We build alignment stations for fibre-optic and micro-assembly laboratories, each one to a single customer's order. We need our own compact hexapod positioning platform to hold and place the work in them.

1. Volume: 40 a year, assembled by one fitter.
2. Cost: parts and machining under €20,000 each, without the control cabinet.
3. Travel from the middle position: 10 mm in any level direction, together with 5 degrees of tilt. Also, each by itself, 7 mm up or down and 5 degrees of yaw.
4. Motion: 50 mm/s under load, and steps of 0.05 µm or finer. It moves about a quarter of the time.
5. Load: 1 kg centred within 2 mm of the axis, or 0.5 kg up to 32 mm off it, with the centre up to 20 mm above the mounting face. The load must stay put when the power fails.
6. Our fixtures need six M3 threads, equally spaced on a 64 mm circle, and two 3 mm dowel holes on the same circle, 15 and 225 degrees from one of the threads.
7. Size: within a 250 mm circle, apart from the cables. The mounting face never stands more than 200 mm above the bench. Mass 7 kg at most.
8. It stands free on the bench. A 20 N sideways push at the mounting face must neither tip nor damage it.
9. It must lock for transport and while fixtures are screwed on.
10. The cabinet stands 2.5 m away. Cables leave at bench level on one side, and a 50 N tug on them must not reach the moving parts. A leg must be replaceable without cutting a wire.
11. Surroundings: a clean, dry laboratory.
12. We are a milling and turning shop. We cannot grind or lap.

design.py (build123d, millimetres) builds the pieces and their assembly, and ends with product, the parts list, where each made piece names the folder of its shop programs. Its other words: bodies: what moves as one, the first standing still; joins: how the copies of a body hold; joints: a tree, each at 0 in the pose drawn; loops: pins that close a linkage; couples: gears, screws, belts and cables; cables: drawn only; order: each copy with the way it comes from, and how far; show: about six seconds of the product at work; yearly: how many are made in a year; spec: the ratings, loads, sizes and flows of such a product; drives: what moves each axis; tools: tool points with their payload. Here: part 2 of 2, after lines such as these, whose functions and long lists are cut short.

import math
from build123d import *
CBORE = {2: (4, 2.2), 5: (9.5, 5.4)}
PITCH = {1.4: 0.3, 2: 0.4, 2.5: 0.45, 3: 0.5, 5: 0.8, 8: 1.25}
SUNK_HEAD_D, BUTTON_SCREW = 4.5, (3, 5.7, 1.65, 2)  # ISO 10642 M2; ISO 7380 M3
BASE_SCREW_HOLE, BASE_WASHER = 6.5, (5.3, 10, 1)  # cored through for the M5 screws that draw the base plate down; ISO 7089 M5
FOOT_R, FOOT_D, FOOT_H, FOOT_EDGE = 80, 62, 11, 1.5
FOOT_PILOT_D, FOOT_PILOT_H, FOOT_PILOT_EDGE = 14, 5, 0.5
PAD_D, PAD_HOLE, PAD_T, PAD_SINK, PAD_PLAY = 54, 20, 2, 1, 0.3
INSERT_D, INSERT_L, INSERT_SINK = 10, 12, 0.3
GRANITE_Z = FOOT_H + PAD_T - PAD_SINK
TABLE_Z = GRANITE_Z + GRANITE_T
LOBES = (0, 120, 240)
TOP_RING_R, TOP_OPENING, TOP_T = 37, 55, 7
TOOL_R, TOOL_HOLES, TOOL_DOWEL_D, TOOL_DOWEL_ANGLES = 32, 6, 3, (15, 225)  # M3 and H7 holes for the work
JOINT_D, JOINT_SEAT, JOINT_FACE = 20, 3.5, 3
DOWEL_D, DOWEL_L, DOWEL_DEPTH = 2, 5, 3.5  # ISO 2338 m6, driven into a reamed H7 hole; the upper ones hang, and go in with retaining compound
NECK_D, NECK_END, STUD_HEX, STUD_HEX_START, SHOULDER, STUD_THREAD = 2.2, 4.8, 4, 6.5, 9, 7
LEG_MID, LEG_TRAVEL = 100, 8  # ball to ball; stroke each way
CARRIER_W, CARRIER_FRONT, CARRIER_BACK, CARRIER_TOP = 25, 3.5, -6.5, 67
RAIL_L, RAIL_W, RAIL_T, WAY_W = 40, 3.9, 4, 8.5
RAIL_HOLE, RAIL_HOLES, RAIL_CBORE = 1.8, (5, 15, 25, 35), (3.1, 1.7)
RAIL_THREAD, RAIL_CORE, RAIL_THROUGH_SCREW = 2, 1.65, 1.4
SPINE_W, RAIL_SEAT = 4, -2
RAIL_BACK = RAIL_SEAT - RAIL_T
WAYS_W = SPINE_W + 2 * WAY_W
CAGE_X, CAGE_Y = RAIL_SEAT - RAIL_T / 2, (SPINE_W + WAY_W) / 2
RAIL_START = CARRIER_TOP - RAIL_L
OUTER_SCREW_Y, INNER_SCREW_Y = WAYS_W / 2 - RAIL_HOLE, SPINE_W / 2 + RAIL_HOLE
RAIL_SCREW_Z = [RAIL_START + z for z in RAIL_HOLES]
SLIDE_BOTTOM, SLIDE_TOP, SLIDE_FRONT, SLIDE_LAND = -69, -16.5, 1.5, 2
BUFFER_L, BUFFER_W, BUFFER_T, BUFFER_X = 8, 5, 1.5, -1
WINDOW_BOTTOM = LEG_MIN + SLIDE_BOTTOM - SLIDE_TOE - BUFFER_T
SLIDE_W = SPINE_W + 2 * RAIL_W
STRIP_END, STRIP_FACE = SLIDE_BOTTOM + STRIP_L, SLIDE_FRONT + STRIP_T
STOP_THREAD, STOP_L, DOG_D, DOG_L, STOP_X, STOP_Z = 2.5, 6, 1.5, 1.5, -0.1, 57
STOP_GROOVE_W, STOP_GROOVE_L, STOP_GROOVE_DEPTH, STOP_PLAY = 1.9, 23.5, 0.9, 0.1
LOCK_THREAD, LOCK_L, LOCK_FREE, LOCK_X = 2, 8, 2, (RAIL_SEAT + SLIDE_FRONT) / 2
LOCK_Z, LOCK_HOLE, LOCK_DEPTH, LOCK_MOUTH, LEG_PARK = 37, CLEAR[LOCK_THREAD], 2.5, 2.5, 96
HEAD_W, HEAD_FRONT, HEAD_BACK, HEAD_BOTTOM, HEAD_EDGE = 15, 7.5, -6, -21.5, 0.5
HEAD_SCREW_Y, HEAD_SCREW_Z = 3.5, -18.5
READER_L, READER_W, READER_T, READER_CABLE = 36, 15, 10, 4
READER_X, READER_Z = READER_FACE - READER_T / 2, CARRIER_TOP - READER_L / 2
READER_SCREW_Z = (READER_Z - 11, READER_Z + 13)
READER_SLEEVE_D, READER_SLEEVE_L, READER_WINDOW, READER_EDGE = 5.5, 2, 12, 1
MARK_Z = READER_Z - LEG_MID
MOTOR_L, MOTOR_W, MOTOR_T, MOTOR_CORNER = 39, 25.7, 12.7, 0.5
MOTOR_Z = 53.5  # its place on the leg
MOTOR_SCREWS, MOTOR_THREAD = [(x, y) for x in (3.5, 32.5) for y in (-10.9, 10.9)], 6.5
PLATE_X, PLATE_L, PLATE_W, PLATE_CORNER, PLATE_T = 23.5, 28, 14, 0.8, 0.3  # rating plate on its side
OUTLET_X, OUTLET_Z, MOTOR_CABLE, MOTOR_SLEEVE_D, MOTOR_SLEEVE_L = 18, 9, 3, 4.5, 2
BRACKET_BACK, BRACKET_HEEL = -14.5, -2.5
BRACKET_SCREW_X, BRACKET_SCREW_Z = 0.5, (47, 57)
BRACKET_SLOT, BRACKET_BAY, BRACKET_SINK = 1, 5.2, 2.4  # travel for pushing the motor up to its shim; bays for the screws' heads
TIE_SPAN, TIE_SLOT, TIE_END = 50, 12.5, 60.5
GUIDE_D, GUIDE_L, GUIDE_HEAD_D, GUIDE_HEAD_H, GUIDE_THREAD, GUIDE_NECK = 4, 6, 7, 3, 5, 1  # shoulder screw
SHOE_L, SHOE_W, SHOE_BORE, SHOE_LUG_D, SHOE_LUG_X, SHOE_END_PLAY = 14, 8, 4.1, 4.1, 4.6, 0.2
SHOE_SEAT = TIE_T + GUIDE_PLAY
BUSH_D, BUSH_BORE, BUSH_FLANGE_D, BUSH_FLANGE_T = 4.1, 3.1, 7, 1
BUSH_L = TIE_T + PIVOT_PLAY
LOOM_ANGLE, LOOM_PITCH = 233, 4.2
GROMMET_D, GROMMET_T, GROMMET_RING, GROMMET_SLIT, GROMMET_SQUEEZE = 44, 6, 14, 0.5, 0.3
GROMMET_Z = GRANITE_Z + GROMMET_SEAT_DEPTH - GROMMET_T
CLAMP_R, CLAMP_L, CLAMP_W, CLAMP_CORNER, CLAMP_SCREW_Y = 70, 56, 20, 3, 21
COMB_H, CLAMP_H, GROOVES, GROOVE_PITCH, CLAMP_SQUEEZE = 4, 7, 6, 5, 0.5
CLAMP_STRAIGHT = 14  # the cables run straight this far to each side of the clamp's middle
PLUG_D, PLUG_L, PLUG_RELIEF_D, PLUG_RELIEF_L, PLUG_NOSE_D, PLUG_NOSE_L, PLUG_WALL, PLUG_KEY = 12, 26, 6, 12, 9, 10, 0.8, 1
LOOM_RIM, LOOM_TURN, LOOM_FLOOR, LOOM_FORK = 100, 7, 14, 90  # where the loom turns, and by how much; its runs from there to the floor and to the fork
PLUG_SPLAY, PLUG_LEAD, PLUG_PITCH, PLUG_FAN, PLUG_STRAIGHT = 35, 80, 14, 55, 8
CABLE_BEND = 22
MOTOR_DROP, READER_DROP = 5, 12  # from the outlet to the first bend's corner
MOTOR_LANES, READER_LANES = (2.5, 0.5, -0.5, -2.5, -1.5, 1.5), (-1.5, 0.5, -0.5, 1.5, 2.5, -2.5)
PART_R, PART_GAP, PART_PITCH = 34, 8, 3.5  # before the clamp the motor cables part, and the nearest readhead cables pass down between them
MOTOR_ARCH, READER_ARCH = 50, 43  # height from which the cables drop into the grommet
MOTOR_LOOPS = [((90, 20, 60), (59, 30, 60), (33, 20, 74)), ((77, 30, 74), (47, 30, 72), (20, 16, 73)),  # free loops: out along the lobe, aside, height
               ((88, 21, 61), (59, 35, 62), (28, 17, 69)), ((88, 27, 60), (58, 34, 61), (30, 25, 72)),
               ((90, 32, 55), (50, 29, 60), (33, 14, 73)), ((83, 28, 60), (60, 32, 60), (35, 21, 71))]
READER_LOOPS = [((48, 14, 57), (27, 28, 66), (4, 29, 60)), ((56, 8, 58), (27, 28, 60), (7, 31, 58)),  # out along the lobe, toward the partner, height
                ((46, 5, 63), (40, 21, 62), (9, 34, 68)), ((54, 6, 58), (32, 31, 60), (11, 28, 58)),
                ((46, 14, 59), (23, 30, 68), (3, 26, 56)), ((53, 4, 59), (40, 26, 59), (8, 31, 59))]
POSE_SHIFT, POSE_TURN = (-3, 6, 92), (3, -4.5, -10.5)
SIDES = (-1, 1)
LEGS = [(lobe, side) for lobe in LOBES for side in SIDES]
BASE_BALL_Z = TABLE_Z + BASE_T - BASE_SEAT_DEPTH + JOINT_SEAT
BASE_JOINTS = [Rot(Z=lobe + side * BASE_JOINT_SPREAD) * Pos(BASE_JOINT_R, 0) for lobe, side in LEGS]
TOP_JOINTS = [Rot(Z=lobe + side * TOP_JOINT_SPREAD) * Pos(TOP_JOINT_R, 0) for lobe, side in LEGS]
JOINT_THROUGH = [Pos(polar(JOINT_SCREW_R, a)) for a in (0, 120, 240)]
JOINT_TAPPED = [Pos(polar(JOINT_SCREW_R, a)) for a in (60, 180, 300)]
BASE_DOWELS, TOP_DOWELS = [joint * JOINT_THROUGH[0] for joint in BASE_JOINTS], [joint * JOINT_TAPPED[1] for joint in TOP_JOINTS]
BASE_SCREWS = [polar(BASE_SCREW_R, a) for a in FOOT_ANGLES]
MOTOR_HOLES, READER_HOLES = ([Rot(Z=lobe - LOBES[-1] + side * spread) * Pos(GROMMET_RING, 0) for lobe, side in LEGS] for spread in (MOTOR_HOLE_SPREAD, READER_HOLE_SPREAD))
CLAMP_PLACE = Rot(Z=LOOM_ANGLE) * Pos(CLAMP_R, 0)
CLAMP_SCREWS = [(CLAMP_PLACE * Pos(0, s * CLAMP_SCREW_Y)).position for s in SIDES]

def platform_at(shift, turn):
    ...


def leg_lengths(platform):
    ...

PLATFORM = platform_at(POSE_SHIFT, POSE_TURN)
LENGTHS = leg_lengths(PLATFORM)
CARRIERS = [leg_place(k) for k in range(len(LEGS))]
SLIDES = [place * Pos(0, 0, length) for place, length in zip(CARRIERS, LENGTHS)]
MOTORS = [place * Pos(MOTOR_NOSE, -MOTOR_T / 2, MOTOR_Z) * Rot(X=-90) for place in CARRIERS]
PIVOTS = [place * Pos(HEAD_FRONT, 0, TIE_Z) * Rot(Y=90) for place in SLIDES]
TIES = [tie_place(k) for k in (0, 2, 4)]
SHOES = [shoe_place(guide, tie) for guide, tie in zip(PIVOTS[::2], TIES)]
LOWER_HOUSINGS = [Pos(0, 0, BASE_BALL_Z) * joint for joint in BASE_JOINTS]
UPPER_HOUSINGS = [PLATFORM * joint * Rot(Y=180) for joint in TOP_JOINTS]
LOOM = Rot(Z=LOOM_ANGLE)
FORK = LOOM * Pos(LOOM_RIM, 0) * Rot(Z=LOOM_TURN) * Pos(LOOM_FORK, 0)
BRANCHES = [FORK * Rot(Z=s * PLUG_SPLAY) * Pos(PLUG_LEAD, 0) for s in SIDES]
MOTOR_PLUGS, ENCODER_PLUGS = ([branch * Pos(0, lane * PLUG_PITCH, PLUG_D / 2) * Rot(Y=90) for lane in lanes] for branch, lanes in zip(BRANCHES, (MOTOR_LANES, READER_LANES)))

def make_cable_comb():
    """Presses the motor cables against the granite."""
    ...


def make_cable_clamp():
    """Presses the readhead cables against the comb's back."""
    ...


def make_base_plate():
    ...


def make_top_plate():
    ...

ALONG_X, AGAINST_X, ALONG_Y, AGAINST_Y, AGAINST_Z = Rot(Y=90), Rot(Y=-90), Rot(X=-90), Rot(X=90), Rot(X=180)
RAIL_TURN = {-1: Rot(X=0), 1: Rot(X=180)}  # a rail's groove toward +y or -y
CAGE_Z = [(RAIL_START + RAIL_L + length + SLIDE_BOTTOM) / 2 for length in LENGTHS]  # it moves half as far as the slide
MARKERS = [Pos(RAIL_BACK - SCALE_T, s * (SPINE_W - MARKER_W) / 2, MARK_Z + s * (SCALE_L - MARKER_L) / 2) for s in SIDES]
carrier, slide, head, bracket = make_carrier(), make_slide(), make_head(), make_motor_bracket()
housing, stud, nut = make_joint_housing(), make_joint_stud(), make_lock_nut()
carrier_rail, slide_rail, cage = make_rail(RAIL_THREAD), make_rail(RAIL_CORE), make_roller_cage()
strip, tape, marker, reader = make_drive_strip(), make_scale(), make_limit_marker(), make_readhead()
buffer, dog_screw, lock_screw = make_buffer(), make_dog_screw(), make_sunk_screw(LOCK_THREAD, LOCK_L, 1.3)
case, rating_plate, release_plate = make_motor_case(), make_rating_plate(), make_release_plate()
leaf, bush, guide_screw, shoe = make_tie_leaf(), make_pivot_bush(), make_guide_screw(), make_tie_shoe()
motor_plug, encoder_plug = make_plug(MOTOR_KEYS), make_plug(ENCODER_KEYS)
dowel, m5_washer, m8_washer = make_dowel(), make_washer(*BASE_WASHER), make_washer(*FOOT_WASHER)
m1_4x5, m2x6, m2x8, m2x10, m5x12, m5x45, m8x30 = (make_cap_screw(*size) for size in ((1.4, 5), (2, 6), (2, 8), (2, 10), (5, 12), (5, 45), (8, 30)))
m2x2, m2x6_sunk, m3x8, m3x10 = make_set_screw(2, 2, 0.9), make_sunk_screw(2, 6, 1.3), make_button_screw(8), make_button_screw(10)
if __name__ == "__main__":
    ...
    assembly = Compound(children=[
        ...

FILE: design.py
        Pos(0, 0, GRANITE_Z) * CLAMP_PLACE * make_cable_comb(),  # Cable comb-1
        Pos(0, 0, GRANITE_Z - COMB_H) * CLAMP_PLACE * make_cable_clamp(),  # Cable clamp-1
        *[Pos(at) * Pos(0, 0, GRANITE_Z - COMB_H - CLAMP_H + CBORE[5][1]) * AGAINST_Z * m5x12 for at in CLAMP_SCREWS],  # Clamp screw
        Pos(0, 0, TABLE_Z) * make_base_plate(),  # Base plate-1
        *[Pos(at) * Pos(0, 0, GRANITE_Z) * AGAINST_Z * m5_washer for at in BASE_SCREWS],  # Base washer
        *[Pos(at) * Pos(0, 0, GRANITE_Z - BASE_WASHER[2]) * AGAINST_Z * m5x45 for at in BASE_SCREWS],  # Base screw
        *[at * Pos(0, 0, BASE_BALL_Z - JOINT_SEAT - DOWEL_DEPTH) * dowel for at in BASE_DOWELS],  # Lower dowel
        *[at * housing for at in LOWER_HOUSINGS],  # Lower joint
        *[at * hole * Pos(0, 0, TABLE_Z + CBORE[2][1]) * AGAINST_Z * m2x10 for at in BASE_JOINTS for hole in JOINT_TAPPED],  # Lower joint screw
        *[at * stud for at in CARRIERS],  # Lower ball stud
        *[at * Pos(0, 0, SHOULDER) * nut for at in CARRIERS],  # Lock nut
        *[at * carrier for at in CARRIERS],  # Carrier
        *[at * Pos(RAIL_SEAT, s * WAYS_W / 2, RAIL_START + RAIL_L / 2) * RAIL_TURN[s] * carrier_rail for at in CARRIERS for s in SIDES],  # Carrier rail
        *[at * Pos(CARRIER_FRONT - CBORE[2][1], s * OUTER_SCREW_Y, z) * ALONG_X * m2x6 for at in CARRIERS for s in SIDES for z in RAIL_SCREW_Z],  # Carrier rail screw
        *[at * Pos(CAGE_X, CARRIER_W / 2, z) * ALONG_Y * m2x2 for at in CARRIERS for z in RAIL_SCREW_Z],  # Preload screw
        *[at * Pos(CAGE_X, s * CAGE_Y, z) * cage for at, z in zip(CARRIERS, CAGE_Z) for s in SIDES],  # Roller cage
        *[at * Pos(STOP_X, SLIDE_W / 2 - STOP_GROOVE_DEPTH + STOP_PLAY, STOP_Z) * ALONG_Y * dog_screw for at in CARRIERS],  # Stop screw
        *[at * Pos(LOCK_X, side * (CARRIER_W / 2 + LOCK_FREE), LOCK_Z) * Rot(X=-90 * side) * lock_screw for at, (_, side) in zip(CARRIERS, LEGS)],  # Lock screw
        *[at * Pos(BUFFER_X, 0, WINDOW_BOTTOM) * buffer for at in CARRIERS],  # Buffer
        *[at * Pos(READER_X, 0, READER_Z) * reader for at in CARRIERS],  # Readhead
        *[at * Pos(READER_X, CARRIER_W / 2, z) * ALONG_Y * m3x10 for at in CARRIERS for z in READER_SCREW_Z],  # Readhead screw
        *[at * bracket for at in CARRIERS],  # Motor bracket
        *[at * Pos(BRACKET_SCREW_X, BRACKET_BACK, z) * AGAINST_Y * m2x6_sunk for at in CARRIERS for z in BRACKET_SCREW_Z],  # Bracket screw
        *[at * case for at in MOTORS],  # Motor case
        *[at * Pos(PLATE_X, 0, MOTOR_T - PLATE_T) * rating_plate for at in MOTORS],  # Rating plate
        *[at * Pos(MOTOR_L, 0, MOTOR_T / 2) * ALONG_X * release_plate for at in MOTORS],  # Release plate
        *[at * Pos(x, y, BRACKET_BACK + BRACKET_SINK + MOTOR_T / 2) * AGAINST_Z * m2x10 for at in MOTORS for x, y in MOTOR_SCREWS],  # Motor screw
        *[at * slide for at in SLIDES],  # Slide
        *[at * Pos(RAIL_SEAT, s * SPINE_W / 2, SLIDE_BOTTOM + RAIL_L / 2) * RAIL_TURN[-s] * slide_rail for at in SLIDES for s in SIDES],  # Slide rail
        *[at * Pos(RAIL_BACK + RAIL_CBORE[1], s * INNER_SCREW_Y, SLIDE_BOTTOM + z) * AGAINST_X * m1_4x5 for at in SLIDES for s in SIDES for z in RAIL_HOLES],  # Slide rail screw
        *[at * Pos(SLIDE_FRONT, 0, STRIP_END) * strip for at in SLIDES],  # Drive strip
        *[at * Pos(RAIL_BACK, 0, MARK_Z) * tape for at in SLIDES],  # Scale
        *[at * on_scale * marker for at in SLIDES for on_scale in MARKERS],  # Limit marker
        *[at * head for at in SLIDES],  # Head
        *[at * Pos(HEAD_FRONT - CBORE[2][1], s * HEAD_SCREW_Y, HEAD_SCREW_Z) * ALONG_X * m2x8 for at in SLIDES for s in SIDES],  # Head screw
        *[at * AGAINST_Z * stud for at in SLIDES],  # Upper ball stud
        *[at * leaf for at in TIES],  # Tie leaf
        *[at * bush for at in PIVOTS[1::2]],  # Pivot bush
        *[at * Pos(0, 0, BUSH_L + BUSH_FLANGE_T) * m3x8 for at in PIVOTS[1::2]],  # Pivot screw
        *[at * shoe for at in SHOES],  # Tie shoe
        *[at * guide_screw for at in PIVOTS[::2]],  # Guide screw
        *[at * housing for at in UPPER_HOUSINGS],  # Upper joint
        PLATFORM * Pos(0, 0, JOINT_SEAT) * make_top_plate(),  # Top plate-1
        *[PLATFORM * at * Pos(0, 0, JOINT_SEAT + DOWEL_DEPTH - DOWEL_L) * dowel for at in TOP_DOWELS],  # Upper dowel
        *[PLATFORM * at * hole * Pos(0, 0, JOINT_SEAT + TOP_T - CBORE[2][1]) * m2x10 for at in TOP_JOINTS for hole in JOINT_THROUGH],  # Upper joint screw
        *[at * motor_plug for at in MOTOR_PLUGS],  # Motor plug
        *[at * encoder_plug for at in ENCODER_PLUGS],  # Encoder plug
    ])


# ======================================================================== Product
NUMBERS = range(1, len(LEGS) + 1)
PAIRS = range(1, len(LOBES) + 1)


def of(n, name, count=1):
    """The copies of a piece that belong to leg, pair or foot number n."""
    return [f"{name}-{(n - 1) * count + k + 1}" for k in range(count)]


def every(name, count):
    return of(1, name, count)


def point(place, *at):
    return [round(v, 4) for v in (place * Pos(*at)).position]


def way(place, *along):
    return [round(v, 6) for v in (place * Pos(*along)).position - place.position]


def made(folder, material, finish, **more):
    return {"folder": folder, "material": material, "finish": finish, **more}


def thread(male, d, start, end):
    return {"male": male, "d": d, "pitch": PITCH[d], "from": list(start), "to": list(end)}


def screw(name):
    return {"bought": name, "finish": "stainless steel"}


ALU, RED, GREY, BLACK = "aluminium 6061-T6", "#b5202a anodised aluminium", "#7f848c anodised aluminium", "#2c2d30 anodised aluminium"
BALL_JOINT = "spherical rolling joint, ball 6.35, flange 20, shank M3, swing 40 degrees, 128 N"
HOUSING = {"bought": BALL_JOINT, "material": "bearing steel 100Cr6", "finish": "polished steel", "grams": 13,
           "threads": [thread(False, 2, point(hole, 0, 0, -JOINT_SEAT), point(hole, 0, 0, JOINT_FACE)) for hole in JOINT_TAPPED]}
STUD = {"bought": BALL_JOINT, "material": "bearing steel 100Cr6", "finish": "polished steel", "grams": 2,
        "threads": [thread(True, 3, (0, 0, SHOULDER), (0, 0, SHOULDER + STUD_THREAD))]}
WAY = {"bought": "crossed roller slide way set, rollers 1.5, 40 long, with anti-creep rack", "material": "bearing steel 100Cr6", "finish": "steel"}
RAIL = {**WAY, "grams": 4, "threads": [thread(False, 2, (0, RAIL_HOLE, z - RAIL_L / 2), (RAIL_CBORE[1] - RAIL_T, RAIL_HOLE, z - RAIL_L / 2)) for z in RAIL_HOLES]}
DOG_SCREW = {"bought": "ISO 4028 dog-point set screw M2.5 x 6, 45H", "material": "alloy steel 42CrMo4", "finish": "blackened steel", "grams": 0.15,
             "threads": [thread(True, STOP_THREAD, (0, 0, STOP_L), (0, 0, DOG_L))]}
MOTOR = "ultrasonic piezo linear motor, two elements in a closed case 39 x 25.7 x 12.7, with screened cable and alumina drive strip, 8 N, 270 V 40 kHz 10 W"
ENCODER = "optical linear encoder 5 V 0.6 W, 10 nm, with reference mark and limits"

PIECES = {
    # The granite is no stock part: a stone shop cuts, cores and laps it to this drawing
    "Granite": {"bought": "lapped granite base 225 x 36, cored", "material": "granite", "finish": "#aaa8a2 granite", "grams": 3600},
    "Foot": made("foot", ALU, BLACK, threads=[thread(False, 8, (0, 0, PAD_SINK), (0, 0, FOOT_H + FOOT_PILOT_H))]),
    "Foot pad": made("foot_pad", "rubber NR", "black rubber"),
    "Rim stop": made("rim_stop", ALU, BLACK),
    "Insert": made("insert", "stainless steel 303", "stainless steel", threads=[thread(False, 5, (0, 0, 0), (0, 0, INSERT_L))]),
    "Cable grommet": made("cable_grommet", "rubber NBR", "black rubber"),
    "Cable comb": made("cable_comb", ALU, BLACK),
    "Cable clamp": made("cable_clamp", ALU, BLACK),
    "Base plate": made("base_plate", ALU, RED),
    "Top plate": made("top_plate", ALU, RED),
    "Carrier": made("carrier", ALU, GREY),
    "Slide": made("slide", ALU, GREY),
    "Buffer": made("buffer", "rubber NBR", "black rubber"),
    "Head": made("head", ALU, RED),
    "Motor bracket": made("motor_bracket", ALU, GREY),
    "Tie leaf": made("tie_leaf", "stainless spring steel 301", "polished steel"),
    "Pivot bush": made("pivot_bush", "stainless steel 303", "stainless steel"),
    "Tie shoe": made("tie_shoe", "acetal (POM)", "white plastic"),
    "Motor case": {"bought": MOTOR, "material": "aluminium", "finish": BLACK, "grams": 35,
                   "threads": [thread(False, 2, (x, y, 0), (x, y, MOTOR_THREAD)) for x, y in MOTOR_SCREWS]},
    "Rating plate": {"bought": MOTOR, "material": "aluminium", "finish": "#a9adb0 anodised aluminium", "grams": 0.3},
    "Release plate": {"bought": MOTOR, "material": "stainless steel", "finish": "#e8e8e6 paint", "grams": 0.1},
    "Drive strip": {"bought": MOTOR, "material": "alumina ceramic", "finish": "white ceramic", "grams": 2.6},
    "Readhead": {"bought": ENCODER, "material": "aluminium", "finish": "#9d9d9c paint", "grams": 11,
                 "threads": [thread(False, 3, (0, READER_W / 2, z - READER_Z), (0, -READER_W / 2, z - READER_Z)) for z in READER_SCREW_Z]},
    "Scale": {"bought": "self-adhesive steel scale tape 36 x 4, 20 micron pitch, with optical reference mark", "material": "steel", "finish": "gold", "grams": 0.2},
    "Limit marker": {"bought": "self-adhesive optical limit marker 9.5 x 1.2 for the scale tape", "material": "PET", "finish": "black plastic", "grams": 0.0016},
    "Lower joint": HOUSING, "Lower ball stud": STUD, "Upper joint": HOUSING, "Upper ball stud": STUD,
    "Carrier rail": RAIL, "Slide rail": {**WAY, "grams": 4}, "Roller cage": {**WAY, "grams": 0.4},
    "Motor plug": {"bought": "push-pull cable plug 12 x 48 with bend relief, one key, 4 poles and screen, 450 V 5 A", "material": "brass", "finish": "nickel", "grams": 17},
    "Encoder plug": {"bought": "push-pull cable plug 12 x 48 with bend relief, two keys, 10 poles and screen, 2 A", "material": "brass", "finish": "nickel", "grams": 17},
    "Guide screw": {"bought": "precision shoulder screw 4 x 6, thread M3 x 5, A2", "material": "stainless steel", "finish": "stainless steel", "grams": 1.7,
                    "threads": [thread(True, 3, (0, 0, -GUIDE_NECK), (0, 0, -GUIDE_THREAD))]},
    "Lock nut": {"bought": "ISO4032 M3", "finish": "brass"},
    "Stop screw": DOG_SCREW,
    "Lock screw": {"bought": "ISO 10642 countersunk screw M2 x 8, 10.9, with nylon locking patch", "material": "alloy steel 42CrMo4", "finish": "blackened steel", "grams": 0.24,
                   "threads": [thread(True, LOCK_THREAD, (0, 0, (LOCK_THREAD - SUNK_HEAD_D) / 2), (0, 0, -LOCK_L))]},
    "Slide rail screw": {"bought": "DIN 912 socket cap screw M1.4 x 5, A2", "material": "stainless steel", "finish": "stainless steel", "grams": 0.1,
                         "threads": [thread(True, RAIL_THROUGH_SCREW, (0, 0, 0), (0, 0, -5))]},
    "Lower dowel": screw("ISO2338 2x5"), "Upper dowel": screw("ISO2338 2x5"),
    "Foot screw": screw("ISO4762 M8x30"), "Foot washer": screw("ISO7089 M8"),
    "Base screw": screw("ISO4762 M5x45"), "Base washer": screw("ISO7089 M5"), "Clamp screw": screw("ISO4762 M5x12"),
    "Lower joint screw": screw("ISO4762 M2x10"), "Upper joint screw": screw("ISO4762 M2x10"), "Motor screw": screw("ISO4762 M2x10"),
    "Carrier rail screw": screw("ISO4762 M2x6"), "Bracket screw": screw("ISO10642 M2x6"), "Head screw": screw("ISO4762 M2x8"),
    "Preload screw": screw("ISO4026 M2x2"), "Readhead screw": screw("ISO7380 M3x10"), "Pivot screw": screw("ISO7380 M3x8"),
}

# How many copies of each piece a leg has
ON_MOTOR = {"Motor case": 1, "Rating plate": 1, "Release plate": 1}
ON_CARRIER = {"Carrier": 1, "Lower ball stud": 1, "Lock nut": 1, "Carrier rail": 2, "Carrier rail screw": 8, "Preload screw": 4, "Stop screw": 1, "Lock screw": 1, "Buffer": 1,
              "Readhead": 1, "Readhead screw": 2, "Motor bracket": 1, "Bracket screw": 2, "Motor screw": 4, **ON_MOTOR}
ON_SLIDE = {"Slide": 1, "Slide rail": 2, "Slide rail screw": 8, "Drive strip": 1, "Scale": 1, "Limit marker": 2, "Head": 1, "Head screw": 2, "Upper ball stud": 1}
ON_LEFT_HEAD, ON_RIGHT_HEAD = {"Guide screw": 1}, {"Pivot screw": 1, "Pivot bush": 1}


def kit(n, counts):
    return [copy for name, count in counts.items() for copy in of(n, name, count)]


BODIES = {"base": ["Granite-1"], "platform": ["Top plate-1", *every("Upper dowel", 6), *every("Upper joint", 6), *every("Upper joint screw", 18)]}
JOINS = [["Granite-1", insert_copy, "glue"] for insert_copy in every("Insert", 2)] + [[f"Foot pad-{n}", f"Foot-{n}", "glue"] for n in PAIRS]
JOINS += [["Cable grommet-1", "Granite-1", "press"]]
JOINS += [[stop_copy, "Granite-1", "glue"] for stop_copy in every("Rim stop", 4)]
# Rated load, for the whole working range of 10 mm round the middle and 5 degrees of tilt and yaw: kg, and how far its centre may lie off the
# plate's axis, up to 20 above the plate. Each case asks 5 N at most of the worst leg, of the motor's 8 N stall and 7 N hold; no spring offsets it.
# In the middle pose 1 kg asks 2.4 N centred and may lie 25 off. Each newton of side pull from a fibre or hose takes 0.35 kg off the rating.
LOAD_CHART = ((1, 2), (0.75, 12), (0.5, TOOL_R))
# The strokes can't all be used together. The controller is given the work's mass and centre, and refuses every pose that asks over 5 N of a leg,
# 35 degrees of a ball or 7 degrees of twist of a tie. It reads each leg's force from its amplifier's command, and stops when one stays over 5 N.
# To home, all legs shorten together at 5 mm/s, each to its limit marker, and then rise together to their reference marks.
# Work is screwed on, and the machine is carried, with the legs parked and locked.
JOINTS, LOOPS, COUPLES, DRIVES = [], [], [], []
SWING = {"tilt": [-15, 15], "lean": [-15, 15], "turn": [-25, 25]}
TIE_SWING = 20  # each way from where a pair's legs are equally long
for n, at, length in zip(NUMBERS, CARRIERS, LENGTHS):
    stroke = [round(LEG_MID + s * LEG_TRAVEL - length, 2) for s in SIDES]
    BODIES[f"carrier {n}"] = kit(n, ON_CARRIER)
    BODIES[f"slide {n}"] = kit(n, ON_SLIDE) + kit((n + 1) // 2, ON_LEFT_HEAD if n % 2 else ON_RIGHT_HEAD)
    JOINS += [[f"Drive strip-{n}", f"Slide-{n}", "glue"], [f"Scale-{n}", f"Slide-{n}", "glue"], *[[copy, f"Scale-{n}", "glue"] for copy in of(n, "Limit marker", 2)],
              [f"Rating plate-{n}", f"Motor case-{n}", "glue"], [f"Release plate-{n}", f"Motor case-{n}", "glue"],  # stuck on by the motor's maker
              [f"Buffer-{n}", f"Carrier-{n}", "glue"], [f"Lower dowel-{n}", "Base plate-1", "press"], [f"Upper dowel-{n}", "Top plate-1", "press"]]
    JOINTS += [{"name": f"lower ball {n}", "type": "ball", "on": "base", "moves": f"carrier {n}", "at": point(at, 0, 0, 0), "axis": way(at, 0, 0, 1), "range": SWING},
               {"name": f"leg {n}", "type": "slide", "on": f"carrier {n}", "moves": f"slide {n}", "at": point(at, 0, 0, MOTOR_Z), "axis": way(at, 0, 0, 1),
                "range": stroke,  # the controller's; the limits, and then buffer and stop screw, lie beyond its ends
                "after": {f"leg {other}": 0 for other in NUMBERS if other != n}}]
    for s, cage_copy, rail_copy in zip(SIDES, of(n, "Roller cage", 2), of(n, "Slide rail", 2)):
        name = cage_copy.lower().replace("-", " ")
        BODIES[name] = [cage_copy]
        JOINTS.append({"name": name, "type": "slide", "on": f"carrier {n}", "moves": name, "at": point(at, CAGE_X, s * CAGE_Y, CAGE_Z[n - 1]), "axis": way(at, 0, 0, 1),
                       "range": [end / 2 for end in stroke]})
        COUPLES.append({"follows": name, "drive": f"leg {n}", "ratio": 0.5, "between": [cage_copy, rail_copy], "unit": True})  # by the way's own rack and pinion
    # The speed is that without load. There is no separate brake: the tips' friction holds without power
    DRIVES.append({"joint": f"leg {n}", "by": [f"Motor case-{n}", f"Drive strip-{n}"], "rated": 4, "peak": 8, "speed": 250, "brake": True})
JOINTS.append({"name": "upper ball 1", "type": "ball", "on": "slide 1", "moves": "platform", "at": point(SLIDES[0], 0, 0, 0), "axis": way(SLIDES[0], 0, 0, 1), "range": SWING})
LOOPS += [{"type": "ball", "between": [f"slide {n}", "platform"], "at": point(at, 0, 0, 0), "axis": way(at, 0, 0, 1)} for n, at in zip(NUMBERS, SLIDES) if n > 1]
for n, tie, seat in zip(PAIRS, TIES, SHOES):
    BODIES[f"tie {n}"], BODIES[f"shoe {n}"] = of(n, "Tie leaf"), of(n, "Tie shoe")
    level = math.degrees(math.asin((LENGTHS[2 * n - 2] - LENGTHS[2 * n - 1]) / TIE_SPAN))
    swing = [round(level + s * TIE_SWING, 1) for s in SIDES]
    JOINTS += [{"name": f"tie {n}", "type": "hinge", "on": f"slide {2 * n}", "moves": f"tie {n}", "at": point(tie, 0, 0, 0), "axis": way(tie, 0, 0, 1), "range": swing},
               {"name": f"shoe {n}", "type": "hinge", "on": f"slide {2 * n - 1}", "moves": f"shoe {n}", "at": point(seat, 0, 0, 0), "axis": way(seat, 0, 0, 1), "range": swing}]
    LOOPS += [{"type": "slot", "between": [f"tie {n}", f"shoe {n}"], "at": point(seat, s * SHOE_LUG_X, 0, -SHOE_SEAT / 2), "axis": way(tie, 0, 0, 1), "along": way(tie, 1, 0, 0)}
              for s in SIDES]


def put(copies, place=Pos(0, 0, 0), come_from=(0, 0, 1), travel=30):
    return {"put": copies, "from": way(place, *come_from), "travel": travel}


def leg_steps(n):
    """A leg is finished, set and run in on the bench, where every screw is open to a straight driver."""
    at = CARRIERS[n - 1]
    front, back, left, right, top, bottom = (1, 0, 0), (-1, 0, 0), (0, -1, 0), (0, 1, 0), (0, 0, 1), (0, 0, -1)
    return [
        {"group": f"slide {n}", "steps": [
            {"put": of(n, "Slide")}, put(of(n, "Slide rail", 2), at, back), put(of(n, "Slide rail screw", 8), at, back), put(of(n, "Drive strip"), at, front),
            put(of(n, "Scale"), at, back), put(of(n, "Limit marker", 2), at, back), put(of(n, "Head"), at, top), put(of(n, "Head screw", 2), at, front)]},
        {"group": f"lower joint {n}", "steps": [{"put": of(n, "Lower joint") + of(n, "Lower ball stud")}, put(of(n, "Lock nut"), at, top)]},
        {"group": f"leg {n}", "steps": [
            # The outer rails are screwed in first, the right one slack. The slide enters from the top, and rolls the cages in with it
            {"put": of(n, "Carrier")}, put(of(n, "Buffer"), at, front),
            put(of(n, "Carrier rail", 2), at, top, 60), put(of(n, "Carrier rail screw", 8), at, front), put(of(n, "Preload screw", 4), at, right),
            put(of(n, "Roller cage", 2), at, top, 60), put([f"@slide {n}"], at, top, 60), put(of(n, "Stop screw"), at, right), put(of(n, "Lock screw"), at, left if n % 2 else right),
            # The readhead is pushed up against the yoke, and onto its maker's shim
            put(of(n, "Readhead"), at, back), put(of(n, "Readhead screw", 2), at, right),
            # The motor, its tips drawn back, is pushed up to its shim and screwed fast. The ways get their last setting with the tips pressing
            put(of(n, "Motor bracket"), at, left), put(of(n, "Bracket screw", 2), at, left), put(kit(n, ON_MOTOR), at, front, 45), put(of(n, "Motor screw", 4), at, left),
            # Each shank is held by its hexagon, and the leg is turned onto it
            put([f"@lower joint {n}"], at, bottom), put(of(n, "Upper joint") + of(n, "Upper ball stud"), at, top)]},
    ]


# The hexapod is closed on a jig, which cradles the six carriers and holds the top plate over them. With the tips drawn back the slides run free,
# so each upper joint is lifted into its seat, turned onto its dowel and screwed fast by itself. Then the screws in the motors' tails set the tips pressing.
# The granite waits on an open stand. The loops are laid, and the plugs pass its well one by one; base screws, grommet and clamp, filled with
# the cables, go on from below.
BELOW = (0, 0, -1)
ORDER = [
    {"put": ["Granite-1"]}, put(every("Insert", 2), come_from=BELOW), put(every("Foot", 3), come_from=BELOW), put(every("Foot pad", 3), come_from=BELOW),
    put(every("Rim stop", 4), come_from=BELOW), put(every("Foot washer", 3), travel=40), put(every("Foot screw", 3), travel=60),
    *[step for n in NUMBERS for step in leg_steps(n)],
    {"group": "platform", "steps": [{"put": ["Top plate-1"]}, put(every("Upper dowel", 6), PLATFORM, BELOW)]},
    {"group": "hexapod", "steps": [
        {"put": ["Base plate-1"]}, put(every("Lower dowel", 6)),
        *[step for n in NUMBERS for step in (put([f"@leg {n}"], travel=120), put(of(n, "Lower joint screw", 3), come_from=BELOW))],
        *[step for n, guide, pivot in zip(PAIRS, PIVOTS[::2], PIVOTS[1::2]) for step in (
            put(of(n, "Tie leaf"), pivot), put(of(n, "Pivot bush"), pivot), put(of(n, "Pivot screw"), pivot), put(of(n, "Tie shoe"), guide), put(of(n, "Guide screw"), guide))],
        put(["@platform"], PLATFORM), put(every("Upper joint screw", 18), PLATFORM)]},
    put(["@hexapod"]), put(every("Base washer", 3), come_from=BELOW), put(every("Base screw", 3), come_from=BELOW, travel=60),
    put(["Cable grommet-1"], come_from=BELOW), put(["Cable comb-1"], come_from=BELOW), put(["Cable clamp-1"], come_from=BELOW), put(every("Clamp screw", 2), come_from=BELOW),
    put(every("Motor plug", 6) + every("Encoder plug", 6)),
]


def laid(corners, body, held):
    """A cable along a polyline with its corners rounded; the first points, `held` of them, go with the body, and the rest with the base."""
    corners = [Vector(*corner) for corner in corners]
    runs = [b - a for a, b in zip(corners, corners[1:])]
    turns = [0, *(math.tan(math.radians(a.get_angle(b)) / 2) for a, b in zip(runs, runs[1:])), 0]
    radii = [run.length / max(a + b, 1e-6) for run, a, b in zip(runs, turns, turns[1:])]
    spots = [(corners[0], runs[0])]
    for k in range(1, len(runs)):
        radius, come, go = min(radii[k - 1], radii[k], CABLE_BEND), runs[k - 1].normalized(), runs[k].normalized()
        crown = [(corners[k] + (go - come).normalized() * radius * (math.hypot(1, turns[k]) - 1), come + go)] if come.get_angle(go) > 45 else []
        spots += [(corners[k] - come * radius * turns[k], come), *crown, (corners[k] + go * radius * turns[k], go)]
    spots.append((corners[-1], runs[-1]))
    spots = [spot for k, spot in enumerate(spots) if k == 0 or (spot[0] - spots[k - 1][0]).length > 0.5]
    return [[body if k < held else "base", [round(v, 2) for v in at], [round(v, 3) for v in run.normalized()]] for k, (at, run) in enumerate(spots)]


def loom(hole, lane, arch, aside, clamp_z, floor_z, branch):
    """Corners of a cable from over the well, through its hole in the grommet and its groove in the clamp, and along the floor to its plug."""
    across, groove, socket = (lane * pitch for pitch in (LOOM_PITCH, GROOVE_PITCH, PLUG_PITCH))
    mitre = -SIDES[branch] * across * math.tan(math.radians(PLUG_SPLAY / 2))
    return [*(point(LOOM * hole, 0, 0, z) for z in (arch, GROMMET_Z + GROMMET_T, GROMMET_Z, clamp_z)), point(LOOM, PART_R, aside, clamp_z),
            *(point(LOOM, CLAMP_R + s * CLAMP_STRAIGHT, groove, clamp_z) for s in SIDES),
            point(FORK, LOOM_FLOOR - LOOM_FORK, across, floor_z), point(FORK, mitre, across, floor_z), point(BRANCHES[branch], -PLUG_FAN, across, floor_z),
            *(point(BRANCHES[branch], x, socket, PLUG_D / 2) for x in (-PLUG_STRAIGHT, 0))]

# Electrics. The controller stands in a cabinet of its own, with a socket for each of the twelve plugs. Every motor and readhead keeps its own
# cable and plug, so a leg is tested and changed by itself. The cables are 3 m long, and stand here shortened
#   Rail 48 V DC, 2 A, from the cabinet's supply: six resonant amplifiers, each with a +-10 V command.
#   Motors 1 to 6: 270 V rms, 40 kHz, 10 W and 0.13 A peak each, from amplifiers 1 to 6 by motor plugs 1 to 6 (5 A a pin) and the motor's
#     screened cable (up, common, down and earth; 0.08 mm2), which also earths its closed case.
#     The amplifiers are isolated and limit their current; fuse and protective earth are in the cabinet. A duty of 30% keeps the motors cool.
#   Rail 5 V DC, 1 A, from the controller: readheads 1 to 6, 0.12 A each, by encoder plugs 1 to 6 and their own screened cables, which bring
#     back the counts, the scale's reference mark and its two limit markers.
#   Brakes: none to feed; the preloaded tips hold the slides by friction when the power is off.
#   Stop: the cabinet's button opens the contactor of the 48 V rail and leaves the encoders live; so does a following error, or a limit after homing.
CABLES = []
for n, (lobe, side), at, motor in zip(NUMBERS, LEGS, CARRIERS, MOTORS):
    mouth, sleeve = MOTOR_W / 2 + MOTOR_SLEEVE_L, READER_Z - READER_L / 2 - READER_SLEEVE_L
    hang = [point(Rot(Z=lobe), u, side * v, z) for u, v, z in MOTOR_LOOPS[n - 1]]
    sweep_round = [point(Rot(Z=lobe), u, -side * v, z) for u, v, z in READER_LOOPS[n - 1]]
    upper, lower = MOTOR_LANES[n - 1], READER_LANES[n - 1]
    CABLES.append({"d": MOTOR_CABLE, "finish": "black rubber", "through": laid(
        [*(point(motor, OUTLET_X, y, OUTLET_Z) for y in (mouth, mouth + MOTOR_DROP)), *hang,
         *loom(MOTOR_HOLES[n - 1], upper, MOTOR_ARCH, math.copysign(PART_GAP, upper) + upper * PART_PITCH,
               GRANITE_Z - (MOTOR_CABLE - CLAMP_SQUEEZE) / 2, READER_CABLE + MOTOR_CABLE / 2, 0)], f"carrier {n}", 3)})
    CABLES.append({"d": READER_CABLE, "finish": "black rubber", "through": laid(
        [point(at, READER_X, 0, sleeve), point(at, READER_X, 0, sleeve - READER_DROP), *sweep_round,
         *loom(READER_HOLES[n - 1], lower, READER_ARCH, lower * GROOVE_PITCH,
               GRANITE_Z - COMB_H - (READER_CABLE - CLAMP_SQUEEZE) / 2, READER_CABLE / 2, 1)], f"carrier {n}", 1)})


def move_to(shift, turn, seconds):
    lengths = leg_lengths(platform_at(shift, turn))
    return {"move": {f"leg {n}": round(new - old, 2) for n, new, old in zip(NUMBERS, lengths, LENGTHS)}, "seconds": seconds}


product = {
    "name": "Compact piezo hexapod",
    "yearly": 40,
    "pieces": PIECES,
    "bodies": BODIES,
    "joins": JOINS,
    "joints": JOINTS,
    "loops": LOOPS,
    "couples": COUPLES,
    "drives": DRIVES,
    "tools": [{"on": "Top plate-1", "at": point(PLATFORM, 0, 0, JOINT_SEAT + TOP_T), "payload_kg": LOAD_CHART[0][0]}],
    "cables": CABLES,
    "order": ORDER,
    "show": [move_to((0, 0, 87.5), (0, 0, 0), 0.8), move_to((0, 0, 102), (0, 0, 0), 0.9), move_to((10, 0, 94), (0, 0, 0), 0.7), move_to((0, -10, 94), (0, 0, 0), 0.7),
             move_to((0, 0, 94), (8, 0, 0), 0.7), move_to((0, 0, 94), (0, 8, 0), 0.7), move_to((0, 0, 94), (0, 0, 12), 0.7), move_to(POSE_SHIFT, POSE_TURN, 0.8)],
    "spec": {"grams": 6000,
             "loads": [{"on": "Top plate-1", "newtons": 10, "way": [0, 0, -1]},
                       {"on": "Top plate-1", "newtons": 10 * LOAD_CHART[-1][0], "way": [0, 0, -1], "at": point(PLATFORM, -LOAD_CHART[-1][1], 0, JOINT_SEAT + TOP_T)}]},
}
